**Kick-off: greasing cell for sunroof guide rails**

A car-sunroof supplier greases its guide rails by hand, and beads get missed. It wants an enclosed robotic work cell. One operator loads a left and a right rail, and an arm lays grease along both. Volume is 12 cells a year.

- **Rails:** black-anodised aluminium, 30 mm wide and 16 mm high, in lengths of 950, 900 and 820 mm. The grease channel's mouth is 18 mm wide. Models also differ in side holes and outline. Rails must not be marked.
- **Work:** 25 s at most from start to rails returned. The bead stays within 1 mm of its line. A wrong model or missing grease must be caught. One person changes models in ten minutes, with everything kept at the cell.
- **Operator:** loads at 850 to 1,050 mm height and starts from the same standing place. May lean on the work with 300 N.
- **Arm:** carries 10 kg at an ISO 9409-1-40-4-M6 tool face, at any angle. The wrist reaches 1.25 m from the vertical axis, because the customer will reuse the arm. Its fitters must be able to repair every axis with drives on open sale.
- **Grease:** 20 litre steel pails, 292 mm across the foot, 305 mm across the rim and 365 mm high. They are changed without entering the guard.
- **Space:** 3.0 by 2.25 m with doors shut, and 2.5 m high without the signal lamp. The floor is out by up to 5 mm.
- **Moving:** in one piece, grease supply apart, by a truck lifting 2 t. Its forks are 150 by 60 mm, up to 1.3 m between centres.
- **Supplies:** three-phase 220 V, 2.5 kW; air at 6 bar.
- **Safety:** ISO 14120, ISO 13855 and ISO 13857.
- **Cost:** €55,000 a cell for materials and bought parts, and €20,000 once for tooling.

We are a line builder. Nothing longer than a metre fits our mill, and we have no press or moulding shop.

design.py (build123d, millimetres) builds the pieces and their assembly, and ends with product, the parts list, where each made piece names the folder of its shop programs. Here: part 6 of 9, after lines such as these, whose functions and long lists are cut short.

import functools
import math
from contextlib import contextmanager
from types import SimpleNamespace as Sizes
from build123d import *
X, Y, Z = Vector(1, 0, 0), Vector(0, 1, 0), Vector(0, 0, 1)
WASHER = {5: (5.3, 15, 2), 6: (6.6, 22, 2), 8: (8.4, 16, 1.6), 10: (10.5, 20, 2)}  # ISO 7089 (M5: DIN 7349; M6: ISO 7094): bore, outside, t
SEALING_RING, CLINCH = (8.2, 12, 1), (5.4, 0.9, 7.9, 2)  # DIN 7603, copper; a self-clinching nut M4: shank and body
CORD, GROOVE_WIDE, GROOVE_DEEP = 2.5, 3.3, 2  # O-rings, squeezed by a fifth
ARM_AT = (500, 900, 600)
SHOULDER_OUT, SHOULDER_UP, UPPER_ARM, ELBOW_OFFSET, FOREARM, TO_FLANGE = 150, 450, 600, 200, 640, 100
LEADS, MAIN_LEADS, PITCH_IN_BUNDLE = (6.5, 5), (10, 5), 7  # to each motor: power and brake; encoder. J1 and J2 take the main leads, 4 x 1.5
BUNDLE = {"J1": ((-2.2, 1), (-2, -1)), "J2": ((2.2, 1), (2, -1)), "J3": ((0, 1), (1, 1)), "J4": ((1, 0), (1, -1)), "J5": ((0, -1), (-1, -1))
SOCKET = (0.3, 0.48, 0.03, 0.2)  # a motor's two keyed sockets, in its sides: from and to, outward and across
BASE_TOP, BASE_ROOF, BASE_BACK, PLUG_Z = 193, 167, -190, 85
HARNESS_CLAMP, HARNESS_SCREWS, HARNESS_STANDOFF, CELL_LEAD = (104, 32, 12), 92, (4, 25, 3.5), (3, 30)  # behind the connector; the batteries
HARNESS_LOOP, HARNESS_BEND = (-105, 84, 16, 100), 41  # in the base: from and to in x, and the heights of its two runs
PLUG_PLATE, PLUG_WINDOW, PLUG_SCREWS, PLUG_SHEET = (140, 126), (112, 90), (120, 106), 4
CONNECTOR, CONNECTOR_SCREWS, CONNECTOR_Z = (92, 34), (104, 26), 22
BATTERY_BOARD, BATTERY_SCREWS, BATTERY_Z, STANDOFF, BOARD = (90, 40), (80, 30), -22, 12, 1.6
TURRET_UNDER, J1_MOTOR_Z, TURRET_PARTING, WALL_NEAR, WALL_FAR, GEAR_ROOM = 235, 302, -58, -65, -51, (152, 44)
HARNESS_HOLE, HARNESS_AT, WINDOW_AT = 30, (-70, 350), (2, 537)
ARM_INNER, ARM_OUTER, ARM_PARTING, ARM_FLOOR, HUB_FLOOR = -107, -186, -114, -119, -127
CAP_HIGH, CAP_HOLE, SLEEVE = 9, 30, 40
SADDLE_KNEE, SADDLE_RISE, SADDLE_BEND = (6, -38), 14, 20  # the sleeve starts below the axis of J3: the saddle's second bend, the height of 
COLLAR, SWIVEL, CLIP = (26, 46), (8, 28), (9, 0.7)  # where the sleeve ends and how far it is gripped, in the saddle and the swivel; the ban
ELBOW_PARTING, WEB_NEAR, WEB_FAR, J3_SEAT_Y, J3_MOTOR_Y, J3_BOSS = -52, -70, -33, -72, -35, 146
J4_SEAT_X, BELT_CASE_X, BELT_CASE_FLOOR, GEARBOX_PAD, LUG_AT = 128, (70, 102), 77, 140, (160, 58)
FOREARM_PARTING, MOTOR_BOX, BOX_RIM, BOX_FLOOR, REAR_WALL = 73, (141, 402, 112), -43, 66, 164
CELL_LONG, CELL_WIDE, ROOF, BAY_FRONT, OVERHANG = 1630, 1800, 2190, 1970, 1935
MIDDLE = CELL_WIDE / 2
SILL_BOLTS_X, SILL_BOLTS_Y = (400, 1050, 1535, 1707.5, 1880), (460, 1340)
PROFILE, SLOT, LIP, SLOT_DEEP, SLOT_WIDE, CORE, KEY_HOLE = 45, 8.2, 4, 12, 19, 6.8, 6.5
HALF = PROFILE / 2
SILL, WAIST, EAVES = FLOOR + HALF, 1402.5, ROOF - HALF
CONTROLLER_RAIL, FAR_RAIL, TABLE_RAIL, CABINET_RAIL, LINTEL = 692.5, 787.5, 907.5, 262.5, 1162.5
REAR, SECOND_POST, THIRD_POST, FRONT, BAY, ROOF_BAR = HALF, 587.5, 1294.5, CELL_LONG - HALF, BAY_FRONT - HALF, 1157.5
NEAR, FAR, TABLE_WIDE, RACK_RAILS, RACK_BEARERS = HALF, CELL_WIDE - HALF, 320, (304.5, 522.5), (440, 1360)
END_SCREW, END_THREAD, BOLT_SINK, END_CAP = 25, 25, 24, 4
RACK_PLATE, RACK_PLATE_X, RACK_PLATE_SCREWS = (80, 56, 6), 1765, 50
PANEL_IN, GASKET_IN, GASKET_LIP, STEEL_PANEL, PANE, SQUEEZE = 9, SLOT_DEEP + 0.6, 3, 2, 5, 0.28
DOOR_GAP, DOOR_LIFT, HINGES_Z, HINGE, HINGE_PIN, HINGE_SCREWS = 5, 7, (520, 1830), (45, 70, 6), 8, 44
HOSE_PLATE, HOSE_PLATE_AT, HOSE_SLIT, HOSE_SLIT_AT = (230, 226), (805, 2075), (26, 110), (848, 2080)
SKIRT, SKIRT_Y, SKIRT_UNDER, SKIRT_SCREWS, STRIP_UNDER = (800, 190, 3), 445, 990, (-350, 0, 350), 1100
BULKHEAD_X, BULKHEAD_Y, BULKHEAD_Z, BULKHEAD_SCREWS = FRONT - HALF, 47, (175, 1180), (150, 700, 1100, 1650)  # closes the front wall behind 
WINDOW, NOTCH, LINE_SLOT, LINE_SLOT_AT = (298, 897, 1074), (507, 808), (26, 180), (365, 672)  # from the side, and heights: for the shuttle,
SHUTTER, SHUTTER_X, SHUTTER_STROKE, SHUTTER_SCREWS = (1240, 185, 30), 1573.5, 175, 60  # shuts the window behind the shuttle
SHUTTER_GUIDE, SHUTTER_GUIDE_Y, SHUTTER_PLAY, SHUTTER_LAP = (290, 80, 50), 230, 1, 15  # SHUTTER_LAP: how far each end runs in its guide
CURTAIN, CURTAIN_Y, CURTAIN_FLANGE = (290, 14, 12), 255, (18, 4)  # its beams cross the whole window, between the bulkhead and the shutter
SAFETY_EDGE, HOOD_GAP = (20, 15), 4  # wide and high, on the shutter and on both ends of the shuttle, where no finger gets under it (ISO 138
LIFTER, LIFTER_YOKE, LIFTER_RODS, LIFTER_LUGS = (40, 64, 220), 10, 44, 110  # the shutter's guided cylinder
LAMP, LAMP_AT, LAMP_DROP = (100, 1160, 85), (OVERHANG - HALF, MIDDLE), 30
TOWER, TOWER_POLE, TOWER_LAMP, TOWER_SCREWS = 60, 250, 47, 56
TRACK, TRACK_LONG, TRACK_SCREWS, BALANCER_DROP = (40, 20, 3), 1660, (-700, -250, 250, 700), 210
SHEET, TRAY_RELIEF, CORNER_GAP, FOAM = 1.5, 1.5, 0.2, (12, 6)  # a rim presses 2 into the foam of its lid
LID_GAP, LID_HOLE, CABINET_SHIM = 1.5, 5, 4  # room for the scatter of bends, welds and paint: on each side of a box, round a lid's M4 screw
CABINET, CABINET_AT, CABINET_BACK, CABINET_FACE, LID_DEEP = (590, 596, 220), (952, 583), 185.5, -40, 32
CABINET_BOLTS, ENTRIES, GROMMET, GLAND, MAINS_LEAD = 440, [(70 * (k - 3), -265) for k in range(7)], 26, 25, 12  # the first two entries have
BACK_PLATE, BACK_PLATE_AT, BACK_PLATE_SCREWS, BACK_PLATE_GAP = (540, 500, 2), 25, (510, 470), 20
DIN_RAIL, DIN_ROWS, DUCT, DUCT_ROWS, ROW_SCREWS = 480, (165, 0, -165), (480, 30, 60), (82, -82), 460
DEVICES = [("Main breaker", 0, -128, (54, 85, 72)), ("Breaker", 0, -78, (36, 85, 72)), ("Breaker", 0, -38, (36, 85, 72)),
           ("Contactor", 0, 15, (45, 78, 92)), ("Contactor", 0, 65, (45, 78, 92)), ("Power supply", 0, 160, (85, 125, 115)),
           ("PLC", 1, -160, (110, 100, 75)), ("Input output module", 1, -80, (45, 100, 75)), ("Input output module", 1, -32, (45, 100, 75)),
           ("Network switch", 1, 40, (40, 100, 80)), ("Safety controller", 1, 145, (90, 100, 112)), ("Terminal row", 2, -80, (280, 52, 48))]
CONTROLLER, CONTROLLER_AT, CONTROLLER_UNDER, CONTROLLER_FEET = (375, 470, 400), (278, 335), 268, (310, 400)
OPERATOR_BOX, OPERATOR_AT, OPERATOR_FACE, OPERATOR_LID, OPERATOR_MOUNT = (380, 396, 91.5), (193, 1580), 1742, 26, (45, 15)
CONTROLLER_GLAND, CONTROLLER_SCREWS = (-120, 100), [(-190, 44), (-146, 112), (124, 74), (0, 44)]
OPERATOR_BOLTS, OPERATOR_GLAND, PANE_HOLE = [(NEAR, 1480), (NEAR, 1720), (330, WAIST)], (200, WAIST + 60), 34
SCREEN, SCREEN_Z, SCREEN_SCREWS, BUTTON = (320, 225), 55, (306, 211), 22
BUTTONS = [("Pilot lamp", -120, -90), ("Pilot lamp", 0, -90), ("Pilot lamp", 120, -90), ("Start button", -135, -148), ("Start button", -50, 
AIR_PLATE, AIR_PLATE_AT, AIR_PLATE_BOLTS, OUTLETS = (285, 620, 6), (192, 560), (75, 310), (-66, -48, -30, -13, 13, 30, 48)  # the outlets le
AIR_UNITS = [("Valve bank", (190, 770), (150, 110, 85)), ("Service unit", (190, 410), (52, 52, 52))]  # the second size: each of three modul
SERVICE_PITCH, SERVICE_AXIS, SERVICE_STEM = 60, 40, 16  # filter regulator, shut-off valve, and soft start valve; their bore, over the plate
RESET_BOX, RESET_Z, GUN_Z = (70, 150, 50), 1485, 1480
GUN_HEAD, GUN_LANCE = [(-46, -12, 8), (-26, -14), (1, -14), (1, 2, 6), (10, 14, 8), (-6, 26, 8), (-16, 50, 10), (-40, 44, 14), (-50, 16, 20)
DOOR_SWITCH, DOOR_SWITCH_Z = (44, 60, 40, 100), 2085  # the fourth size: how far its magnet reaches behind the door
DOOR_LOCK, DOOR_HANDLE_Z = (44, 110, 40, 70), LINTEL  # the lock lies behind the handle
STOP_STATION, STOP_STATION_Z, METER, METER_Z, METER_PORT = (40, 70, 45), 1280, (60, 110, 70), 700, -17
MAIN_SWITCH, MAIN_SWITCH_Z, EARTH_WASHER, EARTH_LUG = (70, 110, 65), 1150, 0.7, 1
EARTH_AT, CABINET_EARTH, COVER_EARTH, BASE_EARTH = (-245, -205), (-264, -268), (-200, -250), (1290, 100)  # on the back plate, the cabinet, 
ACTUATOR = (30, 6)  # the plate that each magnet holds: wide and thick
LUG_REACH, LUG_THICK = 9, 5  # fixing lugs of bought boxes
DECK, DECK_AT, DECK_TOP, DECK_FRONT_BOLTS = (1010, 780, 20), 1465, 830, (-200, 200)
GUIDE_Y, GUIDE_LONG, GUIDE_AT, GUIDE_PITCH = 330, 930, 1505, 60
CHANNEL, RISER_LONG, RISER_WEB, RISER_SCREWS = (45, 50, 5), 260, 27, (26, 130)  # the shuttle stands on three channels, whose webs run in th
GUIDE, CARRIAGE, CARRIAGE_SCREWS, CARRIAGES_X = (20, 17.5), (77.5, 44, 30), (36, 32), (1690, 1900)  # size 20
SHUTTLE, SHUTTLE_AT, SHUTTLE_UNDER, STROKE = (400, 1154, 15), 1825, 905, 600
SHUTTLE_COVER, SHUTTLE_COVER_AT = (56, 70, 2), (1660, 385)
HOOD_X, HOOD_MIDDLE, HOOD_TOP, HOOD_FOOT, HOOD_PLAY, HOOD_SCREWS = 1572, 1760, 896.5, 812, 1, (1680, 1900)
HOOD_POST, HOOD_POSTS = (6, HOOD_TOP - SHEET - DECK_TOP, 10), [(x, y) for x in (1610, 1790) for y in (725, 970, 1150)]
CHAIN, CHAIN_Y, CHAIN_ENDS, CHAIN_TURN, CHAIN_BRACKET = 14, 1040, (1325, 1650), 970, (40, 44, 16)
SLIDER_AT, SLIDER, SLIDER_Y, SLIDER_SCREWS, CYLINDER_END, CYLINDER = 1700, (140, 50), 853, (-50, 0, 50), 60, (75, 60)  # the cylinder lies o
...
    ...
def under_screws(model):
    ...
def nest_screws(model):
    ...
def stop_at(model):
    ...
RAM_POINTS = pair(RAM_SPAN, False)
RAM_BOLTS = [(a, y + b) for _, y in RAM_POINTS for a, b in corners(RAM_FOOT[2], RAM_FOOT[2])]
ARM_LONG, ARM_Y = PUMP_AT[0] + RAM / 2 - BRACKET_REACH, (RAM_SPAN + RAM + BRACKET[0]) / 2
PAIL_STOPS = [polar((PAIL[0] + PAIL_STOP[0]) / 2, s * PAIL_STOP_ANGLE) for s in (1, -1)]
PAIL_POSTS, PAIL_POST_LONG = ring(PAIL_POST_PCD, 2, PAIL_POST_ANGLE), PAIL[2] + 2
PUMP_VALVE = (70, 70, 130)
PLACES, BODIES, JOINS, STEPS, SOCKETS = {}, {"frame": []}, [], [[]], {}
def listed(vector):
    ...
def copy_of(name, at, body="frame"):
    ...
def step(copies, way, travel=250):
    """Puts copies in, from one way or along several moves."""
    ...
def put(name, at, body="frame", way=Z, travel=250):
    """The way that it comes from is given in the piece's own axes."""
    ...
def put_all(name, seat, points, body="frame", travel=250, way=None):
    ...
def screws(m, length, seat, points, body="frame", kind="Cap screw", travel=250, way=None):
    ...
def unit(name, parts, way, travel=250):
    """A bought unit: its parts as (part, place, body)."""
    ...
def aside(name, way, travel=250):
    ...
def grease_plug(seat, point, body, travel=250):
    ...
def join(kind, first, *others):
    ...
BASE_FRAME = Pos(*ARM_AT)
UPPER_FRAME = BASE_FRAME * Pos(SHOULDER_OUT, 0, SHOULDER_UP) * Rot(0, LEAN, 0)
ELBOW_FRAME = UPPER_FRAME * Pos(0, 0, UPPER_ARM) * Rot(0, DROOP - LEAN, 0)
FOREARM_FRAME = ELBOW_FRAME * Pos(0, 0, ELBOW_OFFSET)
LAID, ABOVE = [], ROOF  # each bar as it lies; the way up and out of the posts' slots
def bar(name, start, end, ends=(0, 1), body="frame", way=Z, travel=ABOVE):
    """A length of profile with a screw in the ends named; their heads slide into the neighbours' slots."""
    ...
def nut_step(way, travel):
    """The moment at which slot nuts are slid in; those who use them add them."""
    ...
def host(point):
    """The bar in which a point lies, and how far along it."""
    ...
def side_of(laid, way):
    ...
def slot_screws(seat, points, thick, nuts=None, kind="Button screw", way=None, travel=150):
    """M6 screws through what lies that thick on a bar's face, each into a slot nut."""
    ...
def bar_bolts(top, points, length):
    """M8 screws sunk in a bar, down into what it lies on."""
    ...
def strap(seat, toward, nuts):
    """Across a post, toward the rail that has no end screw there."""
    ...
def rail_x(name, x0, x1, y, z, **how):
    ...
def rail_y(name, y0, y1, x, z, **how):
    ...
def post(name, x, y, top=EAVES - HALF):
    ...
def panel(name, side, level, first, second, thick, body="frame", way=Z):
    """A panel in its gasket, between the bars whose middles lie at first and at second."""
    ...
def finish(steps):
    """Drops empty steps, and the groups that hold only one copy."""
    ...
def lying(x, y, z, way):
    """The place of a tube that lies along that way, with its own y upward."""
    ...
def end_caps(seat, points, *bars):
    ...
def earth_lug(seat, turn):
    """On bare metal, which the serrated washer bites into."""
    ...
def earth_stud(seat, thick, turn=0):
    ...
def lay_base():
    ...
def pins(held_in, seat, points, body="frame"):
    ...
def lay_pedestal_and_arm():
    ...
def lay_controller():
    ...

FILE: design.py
def lay_fixture(model, x, z):
    plate_top, plate_under = on("+Z", z + FIXTURE[2], x, MIDDLE), on("-Z", z, x, MIDDLE)
    working, lift = model is LONG_RAILS, model.seat - NEST_SEAT
    tall, nests = lambda name: f"Tall {name.lower()}" if lift else name, []
    with aside(model.name.lower().removesuffix(" plate"), Z, ABOVE):
        body, out = ("shuttle", CLAMP_STROKE) if working else ("frame", 0)  # without air, the clamps spring back
        fixture = put(model.name, plate_under.back.place(), body)
        join("press", fixture, *put_all("Locating bush", plate_under.back, FIXTURE_PINS, body))
        put_all("Fixture handle", plate_top, pair(2 * HANDLE_Y, False), body)
        step([copy_of(tall("Loading fork"), plate_top.place(a, b + FORK[2] / 2) * Rot(90, 0, 0), body) for a, b in both_sides([(PART_X, y) for y in model.forks])], Z)
        if lift:
            put_all("Clamp riser", plate_top, both_sides(risers_of(model)), body)
        screws(6, 18, plate_under.offset(-6.5), [(a, s * HANDLE_Y) for s in (1, -1) for a, _ in pair(HANDLE[0])] + under_screws(model), body)
        put("Fixture coupler", plate_top.place(), body)
        screws(4, 30, plate_top.offset(COUPLER[2] - 6), pair(COUPLER_SCREWS), body)
        for s, box in ((1, "Air manifold"), (-1, "Sensor box")):
            put(box, plate_top.place(0, s * BOXES_Y), body)
            screws(4, 20, plate_top.offset(10, 0, s * BOXES_Y), pair(BOX_FIXINGS, False), body)
        put("Clamp regulator", plate_top.place(0, ENDS_Y), body)
        screws(4, 12, plate_top.offset(4, 0, ENDS_Y), pair(END_FIXINGS), body)
        FIXTURE_FACES.append((model, body, plate_top.place()))
        for s in (1, -1):
            side = Seat(plate_top.origin, X * s, Y * s, Z)
            nests.append(put_all(tall("Nest"), side, [(NEST_X, y) for y in model.nests], body))
            screws(5, 20 + lift, side.offset(model.seat - 6), nest_screws(model), body)
            put(tall("End stop"), side.place(*stop_at(model)), body)
            screws(5, 20 + lift, side.offset(model.seat + END_STOP[2] - STOP_HEAD), [stop_at(model)], body)
            put_all("Tall end stop", side, [(CHECK_X, y, 90) for y in model.checks], body)  # as check blocks
            screws(5, 45, side.offset(TALL_SEAT + END_STOP[2] - STOP_HEAD), [(CHECK_X, y) for y in model.checks], body)
            put_all("Light sensor", side.offset(lift), [(EYE_X, y) for y in model.eyes], body)
            screws(4, 12, side.offset(lift + EYE_FOOT[2]), [(EYE_X, y + EYE_SCREW) for y in model.eyes], body)
            if not lift:
                put("Seating sensor", side.place(PART_X + 26, SENSOR_Y), body)
                screws(4, 20, side.offset(NEST_SEAT - 1), [(PART_X + 26, SENSOR_Y)], body)
            side = side.offset(lift)
            for y in model.clamps:
                number = len(PLACES.get("Clamp pad", [])) + 1
                jaw = f"clamp {len(CLAMP_DRIVES) + 1}" if working else f"stored clamp {number}"
                with aside(f"clamp {number}", Z):
                    fixed, moving = unit("Clamp cylinder", [("body", side.place(CLAMP_X, y), body), ("rod", side.place(CLAMP_X + out - CLAMP_STROKE, y), jaw)], Z)
                    tip = Seat(side.at(CLAMP_X + CLAMP / 2 + out, y, CLAMP / 2), Z, Y, X * s)
                    put("Clamp pad", tip.place(), jaw)
                    screws(4, 12, tip.offset(CLAMP_PAD[2] - 6), CENTRE, jaw)
                screws(4, 45, side.offset(CLAMP, CLAMP_X, y), pair(CLAMP_SCREWS, False), body)
                CLAMP_JOINTS.append({"name": jaw, "type": "slide", "on": body, "moves": jaw, "at": listed(tip.origin), "axis": listed(tip.out),
                                     "range": [-CLAMP_STROKE, 0] if working else [0, CLAMP_STROKE + CLAMP_SPARE]})
                if working:
                    CLAMP_DRIVES.append({"joint": jaw, "by": [fixed, moving], "rated": 160, "peak": 180, "speed": 100})
    return fixture, nests


CLAMP_JOINTS, CLAMP_DRIVES, FIXTURE_FACES = [], [], []


def chain_bracket(seat, body):
    put("Chain bracket", seat.place(), body, travel=100)
    screws(4, 10, seat.offset(4), CHAIN_SCREWS, body, "Button screw", 100)

def lay_slide():
    deck, level = on("+Z", DECK_TOP, 0, MIDDLE), SHUTTLE_UNDER - CHANNEL[0] / 2
    put("Deck", deck.offset(-DECK[2]).place(DECK_AT), way=[Z * 130, X * 1200])
    screws(8, 20, deck.offset(-9), LEG_POINTS, travel=150)
    slot_screws(deck.offset(-DECK[2]), [(BAY, y) for y in DECK_FRONT_BOLTS], DECK[2], kind="Cap screw")
    channels = [Seat((x, MIDDLE + web, level), Z, -Y, X).place() for x, web, _ in WEBS]
    flange = on("+X", CHANNEL[2] - CHANNEL[0] / 2)
    for y, at in zip((-GUIDE_Y, GUIDE_Y), channels):
        put("Guide rail", deck.place(GUIDE_AT, y), travel=100)
        screws(5, 25, deck.offset(GUIDE[1] - 8.5, GUIDE_AT, y), GUIDE_HOLES, travel=100)
        put_all("Guide carriage", deck, [(x, y) for x in CARRIAGES_X], "shuttle", 400, X)
        put("Riser", at, "shuttle", X, 100)
        screws(5, 10, flange.within(at), CARRIAGE_POINTS, "shuttle", travel=100)
    with aside("cylinder", [Z * 80, X * 1100]):
        unit("Rodless cylinder", [("barrel", deck.place(), "frame"), ("slider", Pos(SLIDER_AT, SLIDER_Y, DECK_TOP + CYLINDER[1] / 2), "shuttle")], Z)
        with aside("yoke", -Y):
            put("Yoke", channels[2], "shuttle")
            put("Stop dog", Pos(SLIDER_AT, DOG_Y, SHUTTLE_UNDER - CHANNEL[0] - DOG[2]), "shuttle", -Z)
            screws(8, 20, flange.within(channels[2]), DOG_POINTS, "shuttle")
        screws(6, 12, on("-Y", SLIDER_Y - CHANNEL[2], SLIDER_AT, DECK_TOP + CYLINDER[1] / 2 + SLIDER_UP), [(x, 0) for x in SLIDER_SCREWS], "shuttle", "Button screw")
    screws(6, 65, deck.offset(CYLINDER[1] - 7), CYLINDER_BOLTS, travel=100)
    for x, s in zip(STOPS_X, (-1, 1)):
        put("Stop block", deck.place(x, DOG_Y - MIDDLE), travel=100)
        screws(8, 50, deck.offset(STOP_BLOCK[2], x, DOG_Y - MIDDLE), pair(40, False), travel=100)
        put("Shock absorber", Seat(deck.at(x - s * (STOP_BLOCK[0] / 2 + ABSORBER_OUT), DOG_Y - MIDDLE, ABSORBER_Z), Y, Z, X * s).place(), travel=100)
    chain_bracket(on("+Z", DECK_TOP, CHAIN_ENDS[0], CHAIN_Y), "frame")
    put("Pressure limiter", on("+Z", DECK_TOP, *LIMITER_AT).place(), travel=100)
    screws(6, 16, on("+Z", DECK_TOP + LUG_THICK, *LIMITER_AT), lugs(LIMITER), kind="Button screw", travel=100)
    put_all("Hood post", on("+Z", DECK_TOP), HOOD_POSTS, travel=100)
    put("Slide hood", on("+Z", HOOD_TOP, HOOD_MIDDLE, MIDDLE).back.place(), way=X, travel=450)
    screws(6, 10, on("+Z", HOOD_TOP), HOOD_POSTS, kind="Button screw", travel=100)
    for side, s in (("+Y", 1), ("-Y", -1)):
        screws(4, 10, on(side, MIDDLE + s * (DECK[1] / 2 + SHEET)), [(x, HOOD_SCREW_Z) for x in HOOD_SCREWS], kind="Button screw", travel=60)
    top = on("+Z", SHUTTLE_UNDER + SHUTTLE[2], 0, MIDDLE)
    with aside("shuttle", Z, ABOVE):
        shuttle = put("Shuttle plate", top.offset(-SHUTTLE[2]).place(SHUTTLE_AT), "shuttle")
        pins(shuttle, top.offset(-SHUTTLE[2], FIXTURE_AT), FIXTURE_PINS, "shuttle")
        for side, s in (("-X", -1), ("+X", 1)):
            end = on(side, SHUTTLE_AT + s * SHUTTLE[0] / 2, MIDDLE, HOOD_TOP + HOOD_GAP + SAFETY_EDGE[0] / 2)
            join("glue", shuttle, put("Shuttle safety edge", end.place(), "shuttle"))
        chain_bracket(top.offset(0, CHAIN_ENDS[1], CHAIN_Y - MIDDLE), "shuttle")
        cover = top.offset(0, SHUTTLE_COVER_AT[0], SHUTTLE_COVER_AT[1] - MIDDLE)
        put("Shuttle cover", cover.place(), "shuttle")
        screws(4, 10, cover.offset(SHUTTLE_COVER[2]), pair(SHUTTLE_COVER[1] - 16, False), "shuttle", "Button screw")
        for name, (x, y, turn), points, seat, length in SHUTTLE_FITTINGS:
            put(name, top.place(x, y - MIDDLE, turn), "shuttle")
            screws(4, length, top.offset(seat, x, y - MIDDLE), points, "shuttle")
    screws(5, 14, top.offset(-6), CHANNEL_POINTS, "shuttle")
    _, nests = lay_fixture(LONG_RAILS, FIXTURE_AT, top.origin.Z)
    screws(8, 30, top.offset(FIXTURE[2], FIXTURE_AT), FIXTURE_BOLTS, "shuttle")
    for k, s in enumerate((1, -1)):
        part = put("Sunroof rail", top.offset(FIXTURE[2] + NEST_SEAT).place(FIXTURE_AT + s * PART_X), "shuttle")
        join("rests", part, *nests[k])


def lay_bay():
    for k, z in enumerate(RACK_RAILS):
        with aside(f"rack {k + 1}", Z, ABOVE):
            for x in (FRONT, BAY):
                rail_y("Cross rail", NEAR, FAR, x, z)
            for y in RACK_BEARERS:
                rail_x("Bay rail", FRONT, BAY, y, z, way=Y)
            side = on("-Y", RACK_BEARERS[0] - HALF, RACK_PLATE_X, z)
            put("Rack plate", side.place())
            slot_screws(side, pair(RACK_PLATE_SCREWS), RACK_PLATE[2])
        rests = [f"Bay rail-{len(PLACES['Bay rail']) - n}" for n in (0, 1)]
        join("rests", lay_fixture((SHORT_RAILS, MIDDLE_RAILS)[k], STORED_AT, z + HALF)[0], *rests)
    for x in (FRONT, BAY):
        rail_y("Cross rail", NEAR, FAR, x, DECK_UNDER - HALF)
    panel("Bay side panel", "-Y", FAR, (FRONT, BAY), (SILL, TABLE_RAIL), STEEL_PANEL)
    for edge, s in ((NEAR, 1), (FAR, -1)):
        inner = edge + s * (TABLE_WIDE - PROFILE)
        with aside(f"table {'near' if s > 0 else 'far'}", Z, ABOVE):
            rail_x("Bay rail", FRONT, BAY, edge, TABLE_RAIL)
            for x in (FRONT, BAY):
                low, high = sorted((edge + s * HALF, inner + s * (HALF - END_CAP)))
                bar(f"{'Near' if s > 0 else 'Far'} table rail", (x, low, TABLE_RAIL), (x, high, TABLE_RAIL), ends=(0 if s > 0 else 1,))
            panel("Table sheet", "+Z", TABLE_RAIL, (FRONT, BAY), sorted((edge, inner)), STEEL_PANEL, way=Y * s)
            rail_x("Bay rail", FRONT, BAY, inner, TABLE_RAIL, way=Y * s)
            end = on("+Y" if s > 0 else "-Y", inner + s * (HALF - END_CAP))
            end_caps(end, [(FRONT, TABLE_RAIL), (BAY, TABLE_RAIL)], *[f"{'Near' if s > 0 else 'Far'} table rail-{k}" for k in (1, 2)])
    end_caps(on("+Z", TABLE_RAIL + HALF), [(BAY, NEAR), (BAY, FAR)], "Bay post-1", "Bay post-2")


BULKHEAD = on("-X", BULKHEAD_X)


def lay_bulkhead():
    inside = on("+X", BULKHEAD_X - SHEET)
    wall = put("Bulkhead", inside.place(), way=Y, travel=ABOVE)
    slot_screws(BULKHEAD, BULKHEAD_POINTS, SHEET, travel=60)
    join("press", wall, put("Edge strip", inside.place(*LINE_SLOT_AT), travel=60))


def beside_window(y, behind, out):
    """A place on each side, that far behind the bulkhead, with its own +y toward the window."""
    return [Location(Plane((BULKHEAD_X - SHEET - behind, side, (TABLE_RAIL + LINTEL) / 2), x_dir=inward.cross(out), z_dir=out)) for side, inward in ((y, Y), (CELL_WIDE - y, -Y))]


def lay_shutter():
    slot_screws(BULKHEAD, LINTEL_POINTS, SHEET, travel=60)
    top = Pos(BULKHEAD_X - LIFTER_AXIS, MIDDLE, SHUTTER_TOP)
    with aside("shutter", Z, ABOVE):
        unit("Shutter cylinder", [("body", top, "frame"), ("rod", top, "shutter")], Z)
        shutter = put("Shutter", on("-X", SHUTTER_X, MIDDLE, SHUTTER_TOP - SHUTTER[1] / 2).place(), "shutter", Y)
        screws(5, 10, on("-Z", -SHEET).within(top), pair(SHUTTER_SCREWS, False), "shutter", way=[-Z * 30, -X * 100])
        join("glue", shutter, put("Shutter safety edge", on("-Z", -SHUTTER[1]).within(top).place(turn=90), "shutter"))
    slot_screws(BULKHEAD.offset(0, MIDDLE, WAIST), pair(LIFTER_LUGS), LUG_THICK, travel=60)
    for at in beside_window(CURTAIN_Y, 0, -X):
        put("Light curtain", at, travel=100)
    slot_screws(BULKHEAD, CURTAIN_POINTS, SHEET + CURTAIN_FLANGE[1], travel=100)
    for at in beside_window(SHUTTER_GUIDE_Y, SHUTTER_GUIDE[2], X):
        put("Shutter guide", at, way=-Z, travel=100)
    put_all("Washer M6", BULKHEAD.offset(SHEET + SHUTTER_GUIDE[2]), GUIDE_POINTS, travel=100)
    slot_screws(BULKHEAD, GUIDE_POINTS, SHEET + SHUTTER_GUIDE[2] + WASHER[6][2], kind="Cap screw", travel=100)
    stop_station(Seat((BULKHEAD_X - SHEET, BULKHEAD_SCREWS[3], LINTEL), Z, Y, -X), None, SHEET)


def stop_station(seat, nuts, under=0):
    unit("Stop station", [("box", seat.place(), "frame"), ("button", seat.offset(STOP_STATION[2]).place(), "frame")], seat.out, 100)
    slot_screws(seat.offset(-under), lugs(STOP_STATION), under + LUG_THICK, nuts, travel=100)


def ends_of(span):
    """Of two rails that meet a middle post in line, the first covers the key hole of the second."""
    return (0, 1) if span[0] == NEAR else (1,)


def lay_straps(nuts):
    strap(on("-Y", 0, FRONT, TABLE_RAIL), -1, nuts)
    strap(on("+Y", PROFILE, SECOND_POST, WAIST), 1, nuts)
    for x in (PROFILE, CELL_LONG):
        strap(on("+X", x, MIDDLE, WAIST), 1, nuts)


def lay_walls():
    rail_x("Rear bay rail", REAR, SECOND_POST, NEAR, CONTROLLER_RAIL)
    panel("Far pane", "-Y", FAR, (REAR, SECOND_POST), (SILL, FAR_RAIL), PANE)
    rail_x("Rear bay rail", REAR, SECOND_POST, FAR, FAR_RAIL)
    rail_x("Cabinet rail", SECOND_POST, THIRD_POST, NEAR, CABINET_RAIL)
    panel("Narrow panel", "-Y", NEAR, (THIRD_POST, FRONT), (SILL, TABLE_RAIL), STEEL_PANEL)
    rail_x("Cabinet head rail", SECOND_POST, FRONT, NEAR, TABLE_RAIL, ends=(0,))
    bar_bolts(TABLE_RAIL + HALF, [(THIRD_POST, NEAR)], 40)
    panel("Controller panel", "-Y", NEAR, (REAR, SECOND_POST), (CONTROLLER_RAIL, WAIST), STEEL_PANEL)
    panel("Far panel", "-Y", FAR, (REAR, SECOND_POST), (FAR_RAIL, WAIST), STEEL_PANEL)
    panel("Cabinet panel", "-Y", NEAR, (SECOND_POST, FRONT), (TABLE_RAIL, WAIST), STEEL_PANEL)
    for y in (NEAR, FAR):
        rail_x("Rear bay rail", REAR, SECOND_POST, y, WAIST)
        panel("Narrow pane", "-Y", y, (REAR, SECOND_POST), (WAIST, EAVES), PANE)
    rail_x("Waist rail", SECOND_POST, FRONT, NEAR, WAIST, ends=(1,))
    panel("Wide pane", "-Y", NEAR, (SECOND_POST, FRONT), (WAIST, EAVES), PANE)
    for span in ((NEAR, MIDDLE), (MIDDLE, FAR)):
        panel("Rear panel", "+X", REAR, span, (SILL, WAIST), STEEL_PANEL)
        rail_y("Half rail", *span, REAR, WAIST, ends=ends_of(span))
        panel("Hose pane" if span[0] == NEAR else "End pane", "+X", REAR, span, (WAIST, EAVES), PANE)
    with aside("lintel", Z, ABOVE):
        rail_y("Lintel", NEAR, FAR, FRONT, LINTEL)
        bar("Front mullion", (FRONT, MIDDLE, LINTEL + HALF), (FRONT, MIDDLE, EAVES - HALF), ends=(0,), way=Y)
        BARS["Front mullion"].threads.add(1)
    for span in ((NEAR, MIDDLE), (MIDDLE, FAR)):
        panel("Front panel", "+X", FRONT, span, (LINTEL, WAIST), STEEL_PANEL)
        rail_y("Half rail", *span, FRONT, WAIST, ends=ends_of(span))
        panel("Operator pane" if span[0] == NEAR else "End pane", "+X", FRONT, span, (WAIST, EAVES), PANE)


def lay_roof():
    with aside("roof", Z):
        for y in (NEAR, FAR):
            bar("Eaves rail", (0, y, EAVES), (OVERHANG, y, EAVES), ends=())
        rail_y("Roof end rail", NEAR, FAR, REAR, EAVES, way=X)
        panel("Rear roof pane", "+Z", EAVES, (REAR, ROOF_BAR), (NEAR, FAR), PANE, way=X)
        rail_y("Cross rail", NEAR, FAR, ROOF_BAR, EAVES, way=X)
        panel("Front roof pane", "+Z", EAVES, (ROOF_BAR, FRONT), (NEAR, FAR), PANE, way=X)
        rail_y("Roof end rail", NEAR, FAR, FRONT, EAVES, way=X)
        rail_y("Cross rail", NEAR, FAR, OVERHANG - HALF, EAVES, way=X)
    bar_bolts(ROOF, [(x, y) for x in (REAR, SECOND_POST, FRONT) for y in (NEAR, FAR)] + [(REAR, MIDDLE), (FRONT, MIDDLE)], 40)
    for end in (on("-X", 0), on("+X", OVERHANG)):
        end_caps(end, [(NEAR, EAVES), (FAR, EAVES)], "Eaves rail-1", "Eaves rail-2")


DOOR_PIN = (FRONT - HALF - DOOR_GAP / 2, CELL_WIDE + HINGE_PIN)


def lay_door(nuts):
    stiles, (low, high) = (SECOND_POST + PROFILE + DOOR_GAP, FRONT - PROFILE - DOOR_GAP), (SILL + PROFILE + DOOR_LIFT, EAVES - PROFILE - DOOR_LIFT)
    outside = on("+Y", CELL_WIDE)
    with aside("door", Y):
        for x in stiles:
            bar("Door stile", (x, FAR, low - HALF), (x, FAR, high + HALF), ends=(), body="door")
        rail_x("Door rail", *stiles, FAR, low, body="door")
        panel("Door panel", "-Y", FAR, stiles, (low, WAIST), STEEL_PANEL, "door")
        rail_x("Door rail", *stiles, FAR, WAIST, body="door")
        panel("Door pane", "-Y", FAR, stiles, (WAIST, high), PANE, "door")
        rail_x("Door rail", *stiles, FAR, high, body="door")
        put("Door handle", outside.place(stiles[0], DOOR_HANDLE_Z, 90), "door")
        slot_screws(outside.offset(0, stiles[0], DOOR_HANDLE_Z), pair(HANDLE[0], False), 10, kind="Cap screw")
        for name, size, z in (("Door actuator", DOOR_SWITCH, DOOR_SWITCH_Z), ("Lock actuator", DOOR_LOCK, DOOR_HANDLE_Z)):
            catch = on("-Y", CELL_WIDE - PROFILE, stiles[0], z)
            put(name, catch.place(), "door")
            slot_screws(catch, lugs(size), ACTUATOR[1])
    for z in HINGES_Z:
        at = outside.offset(HINGE_PIN).place(DOOR_PIN[0], z)
        unit("Hinge", [("frame leaf", at, "frame"), ("door leaf", at, "door")], Y)
        slot_screws(outside.offset(0, FRONT, z), pair(HINGE_SCREWS, False), HINGE[2], nuts)
        slot_screws(outside.offset(0, stiles[1], z), pair(HINGE_SCREWS, False), HINGE[2])


def lid_sides(face, size, box, inward=0):
    """The seats of a lid's screws; inward: that far under them."""
    return [(Seat(face.at(s * (size[0] / 2 - inward), 0, LID_SCREW_IN - size[2]), face.v, face.out, face.u * s), lid_screws(box)) for s in (1, -1)]


def lid_nuts(held_in, face, size, box):
    """A nut inside the box for each screw of its lid, and outside a rubber washer that fills the gap."""
    for side, points in lid_sides(face, size, box, SHEET + LID_GAP):
        join("press", held_in, *put_all("Clinch nut", side.back.offset(SHEET), points, travel=40))
        join("glue", held_in, *put_all("Lid washer", side, points, travel=40))


def side_screws(face, size, box):
    for side, points in lid_sides(face, size, box):
        screws(4, 10, side, points, kind="Button screw", travel=15)


COVER_STUD = on("+Y", CABINET_FACE + SHEET, *CABINET_AT).offset(0, *COVER_EARTH)


def lay_cabinet():
    back, face = on("-Y", CABINET_BACK, *CABINET_AT), on("-Y", CABINET_FACE, *CABINET_AT)
    inside, panel_top = back.offset(SHEET, 0, BACK_PLATE_AT), back.offset(SHEET + BACK_PLATE_GAP + BACK_PLATE[2], 0, BACK_PLATE_AT)
    with aside("cabinet", -Y, 400):
        lid_nuts(put("Cabinet", back.place()), face, CABINET_LID, CABINET)
        for name, points in (("Cable gland", ENTRIES[:2]), ("Multiple gland", ENTRIES[2:])):
            put_all(f"{name} body", back.back, points, travel=60)
            put_all(f"{name} nut", back.offset(SHEET), points, travel=60)
        earth_stud(back.offset(SHEET, *CABINET_EARTH), SHEET)
        put_all("Plate standoff", inside, corners(*BACK_PLATE_SCREWS))
        screws(6, 10, inside.back.offset(SHEET), corners(*BACK_PLATE_SCREWS), kind="Button screw")
        with aside("back plate", -Y):
            join("press", put("Back plate", panel_top.offset(-BACK_PLATE[2]).place()), *put_all("Clinch nut", panel_top.back.offset(BACK_PLATE[2]), ROW_POINTS))
            for k, row in enumerate(DIN_ROWS):
                rail = put("DIN rail", panel_top.place(0, row))
                screws(4, 6, panel_top.offset(1, 0, row), pair(ROW_SCREWS), kind="Button screw")
                for name, _, x, _ in (device for device in DEVICES if device[1] == k):
                    join("snap", rail, put(name, panel_top.place(x, row)))
            for row in DUCT_ROWS:
                put("Wire duct", panel_top.place(0, row))
                screws(4, 6, panel_top.offset(1.5, 0, row), pair(ROW_SCREWS), kind="Button screw")
            earth_stud(panel_top.offset(0, *EARTH_AT), BACK_PLATE[2])
        screws(6, 10, panel_top, corners(*BACK_PLATE_SCREWS), kind="Button screw")
    floor, head = on("+Z", CABINET_RAIL + HALF, CABINET_AT[0], NEAR), on("-Z", TABLE_RAIL - HALF, CABINET_AT[0], NEAR)
    put_all("Cabinet shim", head, pair(CABINET_BOLTS), travel=100, way=-Y)
    for rail, gap in ((floor, 0), (head, CABINET_SHIM)):
        slot_screws(rail, pair(CABINET_BOLTS), gap + SHEET, way=[rail.out * 30, -Y * 150])
    with aside("cabinet cover", -Y):
        cover = put("Cabinet cover", face.back.place(turn=180))
        join("weld", put("Weld stud", COVER_STUD.place()), cover)
        join("glue", cover, put("Cabinet seal", face.offset(-SHEET - FOAM[1]).place(), way=-Z))
        put("Nut M6", earth_lug(COVER_STUD, 180).place(), travel=60)
    side_screws(face, CABINET_LID, CABINET)


def lay_operator_box(nuts):
    wall, face = on("+X", CELL_LONG), on("+X", OPERATOR_FACE, *OPERATOR_AT)
    put("Operator mount", wall.place(*OPERATOR_AT))
    with aside("operator box", X):
        lid_nuts(put("Operator box", wall.offset(OPERATOR_MOUNT[1]).place(*OPERATOR_AT)), face, OPERATOR_FRONT, OPERATOR_BOX)
        put("Grommet", wall.offset(OPERATOR_MOUNT[1]).place(*OPERATOR_GLAND), travel=60)
    slot_screws(wall, OPERATOR_BOLTS[:2], OPERATOR_MOUNT[1] + SHEET, nuts, kind="Cap screw")
    slot_screws(wall, OPERATOR_BOLTS[2:], OPERATOR_MOUNT[1] + SHEET, kind="Cap screw")
    with aside("operator front", X):
        join("glue", put("Operator front", face.back.place(turn=180)), put("Operator seal", face.offset(-SHEET - FOAM[1]).place(), way=-Z))
        join("glue", *unit("Touch panel", [("bezel", face.place(0, SCREEN_Z), "frame"), ("screen", face.offset(6).place(0, SCREEN_Z), "frame")], X))
        screws(4, 6, face.back.offset(SHEET, 0, SCREEN_Z), corners(*SCREEN_SCREWS), kind="Button screw")
        for name, *at in BUTTONS:
            if name == "Emergency stop":
                put("Stop collar", face.place(*at))
            put(name, face.offset(1.5 * (name == "Emergency stop")).place(*at))
            put("Button nut", face.back.offset(SHEET).place(*at))
    side_screws(face, OPERATOR_FRONT, OPERATOR_BOX)


def on_bar(name, seat, size, nuts, *onward):
    """A box with two lugs; inside the guard, it and its screws come by further moves."""
    way = [seat.out * 100, *onward]
    step([copy_of(name, seat.place())], way)
    slot_screws(seat, lugs(size), LUG_THICK, nuts, way=way)


def lay_fittings(nuts):
    front, eaves = on("+X", CELL_LONG), on("-Z", EAVES - HALF)
    put_all("Guard skirt", front.offset(0, MIDDLE, SKIRT_UNDER + SKIRT[1] / 2), pair(2 * SKIRT_Y), travel=600)
    put("Skirt strip", front.offset(SKIRT[2]).place(MIDDLE, LINTEL), travel=600)
    slot_screws(front.offset(0, MIDDLE, LINTEL), SKIRT_POINTS, 2 * SKIRT[2])
    on_bar("Reset box", front.offset(0, FAR, RESET_Z), RESET_BOX, nuts)
    on_bar("Main switch", on("+Y", CELL_WIDE, REAR, MAIN_SWITCH_Z), MAIN_SWITCH, nuts)
    stop_station(on("+Y", CELL_WIDE, SECOND_POST, STOP_STATION_Z), nuts)  # at the door
    stop_station(on("-X", 0, MIDDLE, STOP_STATION_Z), nuts)  # at the pump
    on_bar("Grease meter", on("-X", 0, MIDDLE, METER_Z), METER, nuts)
    holder = on("-Y", 0, FRONT, GUN_Z)
    unit("Blow gun", [("body", holder.place(), "frame"), ("lance", on("-Y", GUN_HEAD[1][1], *GUN_LANCE).within(holder.place()).place(), "frame")], -Y, 100)
    slot_screws(holder, lugs((30, 50)), LUG_THICK, nuts, way=[-Y * 100])
    for name, size, z in (("Door switch", DOOR_SWITCH, DOOR_SWITCH_Z), ("Door lock", DOOR_LOCK, DOOR_HANDLE_Z)):
        on_bar(name, on("-Y", CELL_WIDE - PROFILE, SECOND_POST, z), size, nuts, X * 300, Y * 400)
    put("Hose entry plate", on("+X", -STEEL_PANEL).place(*HOSE_PLATE_AT), way=-Z)
    slot_screws(on("-X", 0), HOSE_PLATE_BOLTS[:1], STEEL_PANEL)
    slot_screws(on("-X", 0), HOSE_PLATE_BOLTS[1:], STEEL_PANEL, nuts)
    track = eaves.offset(0, ROOF_BAR, MIDDLE)
    put("Balancer track", Location(Plane(track.origin, x_dir=X, z_dir=Y)), way=Y, travel=60)
    slot_screws(track, [(0, y) for y in TRACK_SCREWS], TRACK[2], travel=60)
    put("Spring balancer", track.offset(TRACK[2]).place(turn=90), travel=60)
    slot_screws(track, pair(50, False), TRACK[2] + 3, way=[-Z * 36, X * 200])
    lamp = eaves.offset(0, *LAMP_AT)
    unit("Lamp", [("housing", lamp.place(), "frame"), ("diffuser", lamp.offset(LAMP_DROP + 22).place(), "frame")], X)
    slot_screws(lamp, pair(LAMP[1] + 28, False), LUG_THICK)
    tower = on("+Z", ROOF, FRONT, FAR)
    unit("Tower", [("pole", tower.place(), "frame")] + [(part, tower.offset(TOWER_POLE + k * TOWER_LAMP).place(), "frame")
                                                        for k, part in enumerate(("blue lamp", "green lamp", "amber lamp", "red lamp", "cap"))], Z)
    slot_screws(tower, pair(TOWER_SCREWS), LUG_THICK, travel=100)
    for y in (TABLE_WIDE - 32, CELL_WIDE - TABLE_WIDE + 32):
        tab = on("+Z", TABLE_RAIL + HALF, BAY + 24, y)
        with aside(f"start switch {y:.0f}", Z, 100):
            put("Start tab", tab.place())
            put("Start switch", tab.offset(START_TAB[2]).place(22))
            screws(8, 20, tab.back, [(22, 0)])
        slot_screws(tab, [(-24, -16), (-24, 16)], START_TAB[2], travel=100)


def lay_air_plate():
    wall = on("+X", CELL_LONG)
    with aside("air plate", [X * 30, -Y * 500]):
        put("Air plate", wall.place(*AIR_PLATE_AT))
        for (name, at, size), points in zip(AIR_UNITS, AIR_LUGS):
            seat = wall.offset(AIR_PLATE[2], *at)
            if name == "Valve bank":
                put(name, seat.place())
            else:
                parts = [("filter", on("+Y", 0, -SERVICE_PITCH, SERVICE_AXIS)), ("start valve", on("+Y", 0, SERVICE_PITCH, SERVICE_AXIS)), ("handle", on("+Z", SERVICE_AXIS + size[2] / 2))]
                unit(name, [("body", seat.place(), "frame"), *[(part, face.within(seat.place()).place(), "frame") for part, face in parts]], X)
            screws(6, 12, seat.offset(LUG_THICK), points, kind="Button screw")
    slot_screws(wall, [(y, z) for y in AIR_PLATE_BOLTS for z in RACK_RAILS], AIR_PLATE[2], travel=100)

def lay_pump():
    floor = on("+Z", 0, *PUMP_AT)
    with aside("pump", -X, 300):
        put("Pump base", floor.offset(PUMP_FLOOR - PUMP_PLATE[2]).place(PUMP_PLATE_AT))
        put_all("Levelling foot", floor.offset(0, PUMP_PLATE_AT), [(x, y, math.copysign(90, y)) for x, y in corners(*PUMP_FEET)], way=-Z)
        put_all("Nut M12", floor.offset(PUMP_FLOOR, PUMP_PLATE_AT), corners(*PUMP_FEET))
        for k, at in enumerate(RAM_POINTS):
            unit("Ram", [("cylinder", floor.place(*at, 180 * k), "frame"), ("rod", floor.place(*at), "ram")], Z)
        screws(10, 35, floor.offset(PUMP_FLOOR + RAM_FOOT[1]), RAM_BOLTS, travel=1100)
        with aside("hoop", -X, 400):  # MAG welded
            level = on("+Z", BRACKET_Z, BRACKET_REACH, PUMP_AT[1])
            arms = put_all("Bracket arm", level, pair(2 * ARM_Y, False))
            tie = put("Bracket tie", level.place(BRACKET[0] / 2, BRACKET[0] / 2 - ARM_Y, 90))
            foot = PUMP_AT[1] - ARM_Y - (BRACKET[0] + HOOP[0]) / 2
            stub = put("Bracket stub", level.place(BRACKET[0], 2 * HOOP_R - ARM_Y))
            join("weld", tie, *arms, stub)
            join("weld", put("Hose hoop", Pos(HOOP_X, foot, HOOP_FOOT)), arms[0], stub)
        for side, s in (("-Y", -1), ("+Y", 1)):
            screws(8, 35, on(side, PUMP_AT[1] + s * (ARM_Y + BRACKET[0] / 2), PUMP_AT[0], BRACKET_Z), pair(BRACKET_BOLTS))
        top, hanger = floor.offset(CROSSBEAM_UNDER + CROSSBEAM[2]), floor.offset(HANGER_PLATE_Z + HANGER_PLATE[2])
        with aside("ram head", X, 400):
            with aside("crossbeam", Z):
                beam = put("Crossbeam", lying(*PUMP_AT, CROSSBEAM_UNDER + CROSSBEAM[1] / 2, Y), "ram")
                for side, s in (("-Y", -1), ("+Y", 1)):
                    join("weld", beam, put("Crossbeam cap", on(side, PUMP_AT[1] + s * CROSSBEAM_LONG / 2, PUMP_AT[0], CROSSBEAM_UNDER + CROSSBEAM[1] / 2).place(), "ram"))
            put_all("Hanger rod", hanger, pair(HANGER_SPAN, False), "ram", way=-Z)
            screws(12, 35, top, pair(HANGER_SPAN, False), "ram")
            with aside("pump unit", -Z):
                put("Hanger plate", hanger.offset(-HANGER_PLATE[2]).place(), "ram")
                unit("Grease pump", [("body", floor.place(), "ram"), ("O-ring", floor.offset(PUMP_FOOT_Z + GROOVE_DEEP - CORD / 2).place(), "ram")], -Z)
                screws(8, 25, hanger, ring(PUMP_BOLTS, 4, 45), "ram")
                put("Pump air valve", hanger.place(), "ram")
                screws(6, 16, hanger.offset(LUG_THICK), lugs(PUMP_VALVE), "ram", "Button screw")
                with aside("follower", -Z):
                    follower = put("Follower plate", floor.offset(PUMP_FOOT_Z - FOLLOWER[-1][1]).place(), "ram")
                    join("press", follower, put("Wiper ring", floor.offset(PUMP_FOOT_Z - FOLLOWER[-1][1]).place(), "ram"))
                    grease_plug(floor.offset(PUMP_FOOT_Z), BLEED_AT, "ram")
                    put("Sealing ring", floor.offset(PUMP_FOOT_Z).place(*BLOW_OFF_AT), "ram")
                    put("Blow-off valve", floor.offset(PUMP_FOOT_Z + SEALING_RING[2]).place(*BLOW_OFF_AT), "ram")
                for x, y in ring(PUMP_FOOT_BOLTS, 4, 45):
                    screws(8, 25, floor.offset(PUMP_FOOT_Z + 12), [(x, y)], "ram", way=[Z * 60, X * math.copysign(200, x)])
            screws(12, 35, hanger.back.offset(HANGER_PLATE[2]), pair(HANGER_SPAN, False), "ram")
        screws(16, 30, top, RAM_POINTS, "ram")
        base, rim = floor.offset(PUMP_FLOOR), floor.offset(PUMP_FLOOR + PAIL_POST_LONG)
        put_all("Pail stop", base, PAIL_STOPS, way=X)
        screws(8, 35, base.offset(PAIL_STOP[1]), PAIL_STOPS, travel=100)
        put_all("Pail post", base, PAIL_POSTS, travel=40)
        screws(10, 35, base.back.offset(PUMP_PLATE[2]), PAIL_POSTS, travel=60)
        put_all("Pail latch", rim, [(*at, PAIL_POST_ANGLE + 180 * k) for k, at in enumerate(PAIL_POSTS)], travel=60)
        put_all("Star knob", rim.offset(PAIL_LATCH[2]), PAIL_POSTS, travel=60)


def lay_cell():
    lay_base()
    lay_pedestal_and_arm()
    lay_controller()
    for y, hand in ((NEAR, "Near"), (FAR, "Far")):
        for x, place in ((REAR, "rear"), (SECOND_POST, "second"), (FRONT, "front")):
            post(f"{hand} {place} post", x, y)
        post("Bay post", BAY, y, TABLE_RAIL + HALF)
    post("Rear middle post", REAR, MIDDLE)
    post("Cabinet post", THIRD_POST, NEAR, TABLE_RAIL - HALF)
    BARS["Cabinet post"].threads.add(1)
    # Each sill is bolted to the base, and has an end screw wherever the key hole for it is still open
    rail_x("Short sill", THIRD_POST, FRONT, NEAR, SILL)
    rail_x("Door sill", SECOND_POST, FRONT, FAR, SILL)
    rail_x("Cabinet sill", SECOND_POST, THIRD_POST, NEAR, SILL, ends=(0,))
    for y in (NEAR, FAR):
        rail_x("Rear sill", REAR, SECOND_POST, y, SILL, ends=(0,))
        rail_x("Bay sill", FRONT, BAY, y, SILL, ends=(1,))
    rail_y("Front sill", NEAR, FAR, BAY, SILL)
    for span in ((NEAR, MIDDLE), (MIDDLE, FAR)):
        rail_y("End sill", *span, REAR, SILL, ends=ends_of(span))
    bar_bolts(SILL + HALF, [(x, y) for x in SILL_BOLTS_X for y in (NEAR, FAR)] + [(x, y) for x in (REAR, BAY) for y in SILL_BOLTS_Y], 30)
    lay_bay()
    lay_air_plate()
    lay_bulkhead()
    lay_slide()
    lay_walls()
    nuts = nut_step(Z, ABOVE)
    lay_straps(nuts)
    lay_shutter()
    lay_roof()
    lay_fittings(nuts)
    lay_cabinet()
    lay_operator_box(nuts)
    lay_door(nuts)
    lay_pump()
    for laid in LAID:
        for head in laid.heads:
            neighbour, s = host(head.origin)
            neighbour.kind.keys.add((side_of(neighbour, head.out), s))


lay_cell()
ORDER = finish(STEPS[0])
CELL_JOINTS = [
    {"name": "shuttle", "type": "slide", "on": "frame", "moves": "shuttle", "at": [SHUTTLE_AT, MIDDLE, SHUTTLE_UNDER], "axis": [1, 0, 0], "range": [-STROKE, 0]},
    {"name": "shutter", "type": "slide", "on": "frame", "moves": "shutter", "at": [BULKHEAD_X - LIFTER_AXIS, MIDDLE, WAIST], "axis": [0, 0, 1], "range": [-SHUTTER_STROKE, 0],
     "after": {"shuttle": -STROKE}},
    *CLAMP_JOINTS,
    {"name": "ram", "type": "slide", "on": "frame", "moves": "ram", "at": [*PUMP_AT, RAM_TOP], "axis": [0, 0, 1], "range": [0, RAM_STROKE]},
    # Shut, the door is held by magnets, with 1000 N behind its handle and 500 N at its top, until the arm has stopped
    {"name": "door", "type": "hinge", "on": "frame", "moves": "door", "at": [*DOOR_PIN, HINGES_Z[0]], "axis": [0, 0, -1], "range": [0, 175], "holds_by": "hand"},
]
CELL_DRIVES = [  # air at 6 bar
    {"joint": "shuttle", "by": ["Rodless cylinder barrel-1", "Rodless cylinder slider-1"], "rated": 120, "peak": 137, "speed": 300},  # in travel, on the limiter's 2.8 bar, with 2 J; 6 bar holds it on a stop with 290 N
    {"joint": "shutter", "by": ["Shutter cylinder body-1", "Shutter cylinder rod-1"], "rated": 80, "peak": 90, "speed": 400},  # as it lifts; it sinks at 200 by its own weight, 44 N, and locks
    *CLAMP_DRIVES,
    {"joint": "ram", "by": ["Ram cylinder-1", "Ram rod-1"], "rated": 5000, "peak": 6000, "speed": 50},  # both cylinders together, down and up
]


# ======== Cables and hoses
# The ties and slot clips that hold them every 300, and the push-in fittings at their ends, aren't drawn
CABLES, BLACK, LIGHT, AIR, HOSE, EARTH = [], "black rubber", "#b4b4b8 rubber", "#3a78c8 plastic", "#a0a0a4 rubber", "#b8c820 plastic"
BEND, SLEEVE_R = 3.3, 120  # BEND: a cable's radius, in diameters


def run(body, frame, *corners_):
    """Corners of a cable's way on one body; a fourth number is that corner's radius."""
    return [(body, spot(frame, c[:3]), *c[3:]) for c in corners_]


def fixed(*corners_):
    return run("frame", Pos(), *corners_)


def far_side(way):
    return [(body, Vector(p.X, CELL_WIDE - p.Y, p.Z)) for body, p in way]


def beside(trunk, shift):
    """The way of one cable of a bundle, that far from its middle at the start."""
    way, shift = [(trunk[0][0], trunk[0][1] + shift)], Vector(shift)
    for before, (body, at, *radius), after in zip(trunk, trunk[1:], trunk[2:]):
        coming = (at - before[1]).normalized()
        mitre = (coming + (after[1] - at).normalized()).normalized()
        inward = (mitre - coming * mitre.dot(coming)).normalized() if radius else coming
        way.append((body, at + shift - coming * (shift.dot(mitre) / coming.dot(mitre)), *[r - shift.dot(inward) for r in radius]))
        shift -= mitre * (2 * shift.dot(mitre))
    return way + [(trunk[-1][0], trunk[-1][1] + shift)]


def rounded(d, way):
    """The points at which the cable's straights and bends meet."""
    legs = [b[1] - a[1] for a, b in zip(way, way[1:])]
    points = [(way[0][0], way[0][1], legs[0])]
    for (body, at, *radius), coming, going in zip(way[1:], legs, legs[1:]):
        cut = max((radius or [BEND * d])[0] * math.tan(math.radians(coming.get_angle(going) / 2)), 2)
        points += [(body, at - coming.normalized() * cut, coming), (body, at + going.normalized() * cut, going)]
    return [[body, listed(at), listed(to.normalized())] for body, at, to in points + [(way[-1][0], way[-1][1], legs[-1])]]


def cable(d, finish, *ways):
    """Between one way and the next, the cable hangs free."""
    CABLES.append({"d": d, "finish": finish, "through": [point for way in ways for point in rounded(d, way)]})


def lay_harness():
    B, U, E, F = BASE_FRAME, UPPER_FRAME, ELBOW_FRAME, FOREARM_FRAME
    plug_z, cap, channel = PLUG_Z + CONNECTOR_Z, ARM_OUTER - CAP_HIGH, ARM_OUTER + 34
    (hole_x, hole_z), (lug_x, lug_z), loop, outer = HARNESS_AT, LUG_AT, cap - SWIVEL[1] - SLEEVE_R, cap - SLEEVE_UP
    # Torsion-rated robot cable, 360 degrees a metre. From the clamp the leads lie loose in a loop, so J1 twists 650 mm of them and draws its length from there
    rear, front, low, high = HARNESS_LOOP
    bights = [(x, 0, z, HARNESS_BEND) for x, z in ((rear, plug_z), (rear, low), (front, low), (front, high), (0, high))]
    base = run("frame", B, (BASE_BACK - PLUG_SHEET + 8, 0, plug_z), *bights)
    # The shoulder's sleeve comes in along the axis of J2, so it keeps its shape over the whole range, and the leads twist in it
    shoulder = run("turret", B, (hole_x, WALL_NEAR - 3, hole_z), (hole_x, loop, hole_z, SLEEVE_R), (SHOULDER_OUT, loop, SHOULDER_UP, SLEEVE_R))
    # The elbow's sleeve draws its saddle round with J3, so it keeps its shape too; the leads twist from their tie at the lower hand hole to the elbow, over 750 mm
    saddle = U * Pos(0, 0, UPPER_ARM) * Rot(0, -SADDLE_TURN, 0)
    neck = run("saddle", saddle, (0, cap - SADDLE_RISE, 0), (SADDLE_KNEE[0], outer, SADDLE_KNEE[1]))
    elbow = run("elbow", E, (lug_x, outer, lug_z, SLEEVE_R), (lug_x, WEB_NEAR - 3, lug_z))
    cable(SLEEVE, LIGHT, shoulder + run("upper arm", U, (0, cap - SWIVEL[0], 0)))
    cable(SLEEVE, LIGHT, run("saddle", saddle, (COLLAR[0], outer, SADDLE_KNEE[1])) + elbow)
    riser = base + run("turret", B, (0, 0, J1_MOTOR_Z + 50))
    trunk = (base + run("turret", B, (0, 0, hole_z), (hole_x, 0, hole_z)) + shoulder[1:] + run("upper arm", U, (0, channel, 0), (0, channel, UPPER_ARM)) + neck + elbow[:1]
             + run("elbow", E, (lug_x, 30, lug_z)))
    hollow = run("elbow", E, (112, 88, 100), (30, 74, 150), (30, 0, ELBOW_OFFSET)) + run("forearm", F, (REAR_WALL + 16, 0, 0))
    for lead, (d, side) in enumerate(zip(LEADS, (1, -1))):
        def strand(way, axis):
            return beside(way, Vector(0, *BUNDLE[axis][lead]) * PITCH_IN_BUNDLE)

        def socket_of(body, axis, out):
            motor, frame = SOCKETS[f"{axis} rotor"]
            end = (SOCKET[1] * motor.side, side * (SOCKET[2] + SOCKET[3]) / 2 * motor.side, -motor.stator - motor.brake - 0.3 * motor.encoder)
            return run(body, frame, (end[0] + out, *end[1:]), end)

        cable(MAIN_LEADS[lead], BLACK, strand(riser, "J1") + run("turret", B, (30, -15, 440), (66 + 6 * side, 9, 486)) + socket_of("turret", "J1", 47 + 6 * side))
        cable(MAIN_LEADS[lead], BLACK, strand(riser, "J2") + run("turret", B, (38, 15, 390 + 9 * side), (38, 145, 350 + 9 * side)) + socket_of("turret", "J2", 59))
        cable(d, BLACK, strand(trunk, "J3") + run("elbow", E, (lug_x - 8, 90, 24 + 12 * side)) + socket_of("elbow", "J3", 70))
        cable(d, BLACK, strand(trunk, "J4") + run("elbow", E, (lug_x - 30, 76, 70 + 6 * side)) + socket_of("elbow", "J4", 46))
        for axis, y in (("J5", -1), ("J6", 1)):
            inner = beside(hollow[::-1], heading(F, (0, 3.6 * y, -3.6 * side)))[::-1]
            past = run("forearm", F, (212, -22, -5 * side), (280, -22, -7 * side)) if axis == "J5" else []
            cable(d, LIGHT, strand(trunk, axis) + inner + past + socket_of("forearm", axis, 16 + 4 * (axis == "J5")))
    (d, y), z = CELL_LEAD, PLUG_Z + BATTERY_Z + 14
    cable(d, BLACK, run("frame", B, (BASE_BACK + STANDOFF + BOARD, y, z), (BASE_BACK + 52, y, z), (BASE_BACK + 52, y, plug_z), (BASE_BACK + 5, y, plug_z)))
    x, z = CONTROLLER_AT[0] + CONTROLLER_GLAND[0], CONTROLLER_UNDER + CONTROLLER_GLAND[1]
    cable(18, BLACK, fixed((x, CONTROLLER_AT[1] + CONTROLLER[1] / 2 + 24, z), (x, MIDDLE, z), (x, MIDDLE, ARM_AT[2] + plug_z)) + run("frame", B, (BASE_BACK - PLUG_SHEET - 84, 0, plug_z)))


PANEL_FRAME = on("-Y", CABINET_BACK - SHEET - BACK_PLATE_GAP - BACK_PLATE[2], CABINET_AT[0], CABINET_AT[1] + BACK_PLATE_AT).place()
WIRES = [((2, -210), (0, -150), 14), ((0, -120), (0, 0), 14), ((0, 30), (0, 60), 14), ((0, 60), (2, 30), 21), ((0, -150), (2, -180), 28),
         ((0, -120), (0, -90), 21), ((0, -90), (0, 120), 35),
         ((0, 150), (0, -30), 28), ((0, -30), (2, 0), 42), ((0, 150), (1, 150), 14), ((0, 180), (1, -120), 49), ((1, 120), (0, 30), 28), ((1, 120), (0, 60), 42), ((1, -150), (1, 30), 56), ((1, -180), (1, -90), 35), ((1, -90), (1, -30), 21),
         ((1, -180), (2, -150), 21), ((1, -90), (2, -120), 21), ((1, -30), (2, -60), 21), ((1, 30), (2, -30), 28), ((1, 150), (2, -90), 35)]
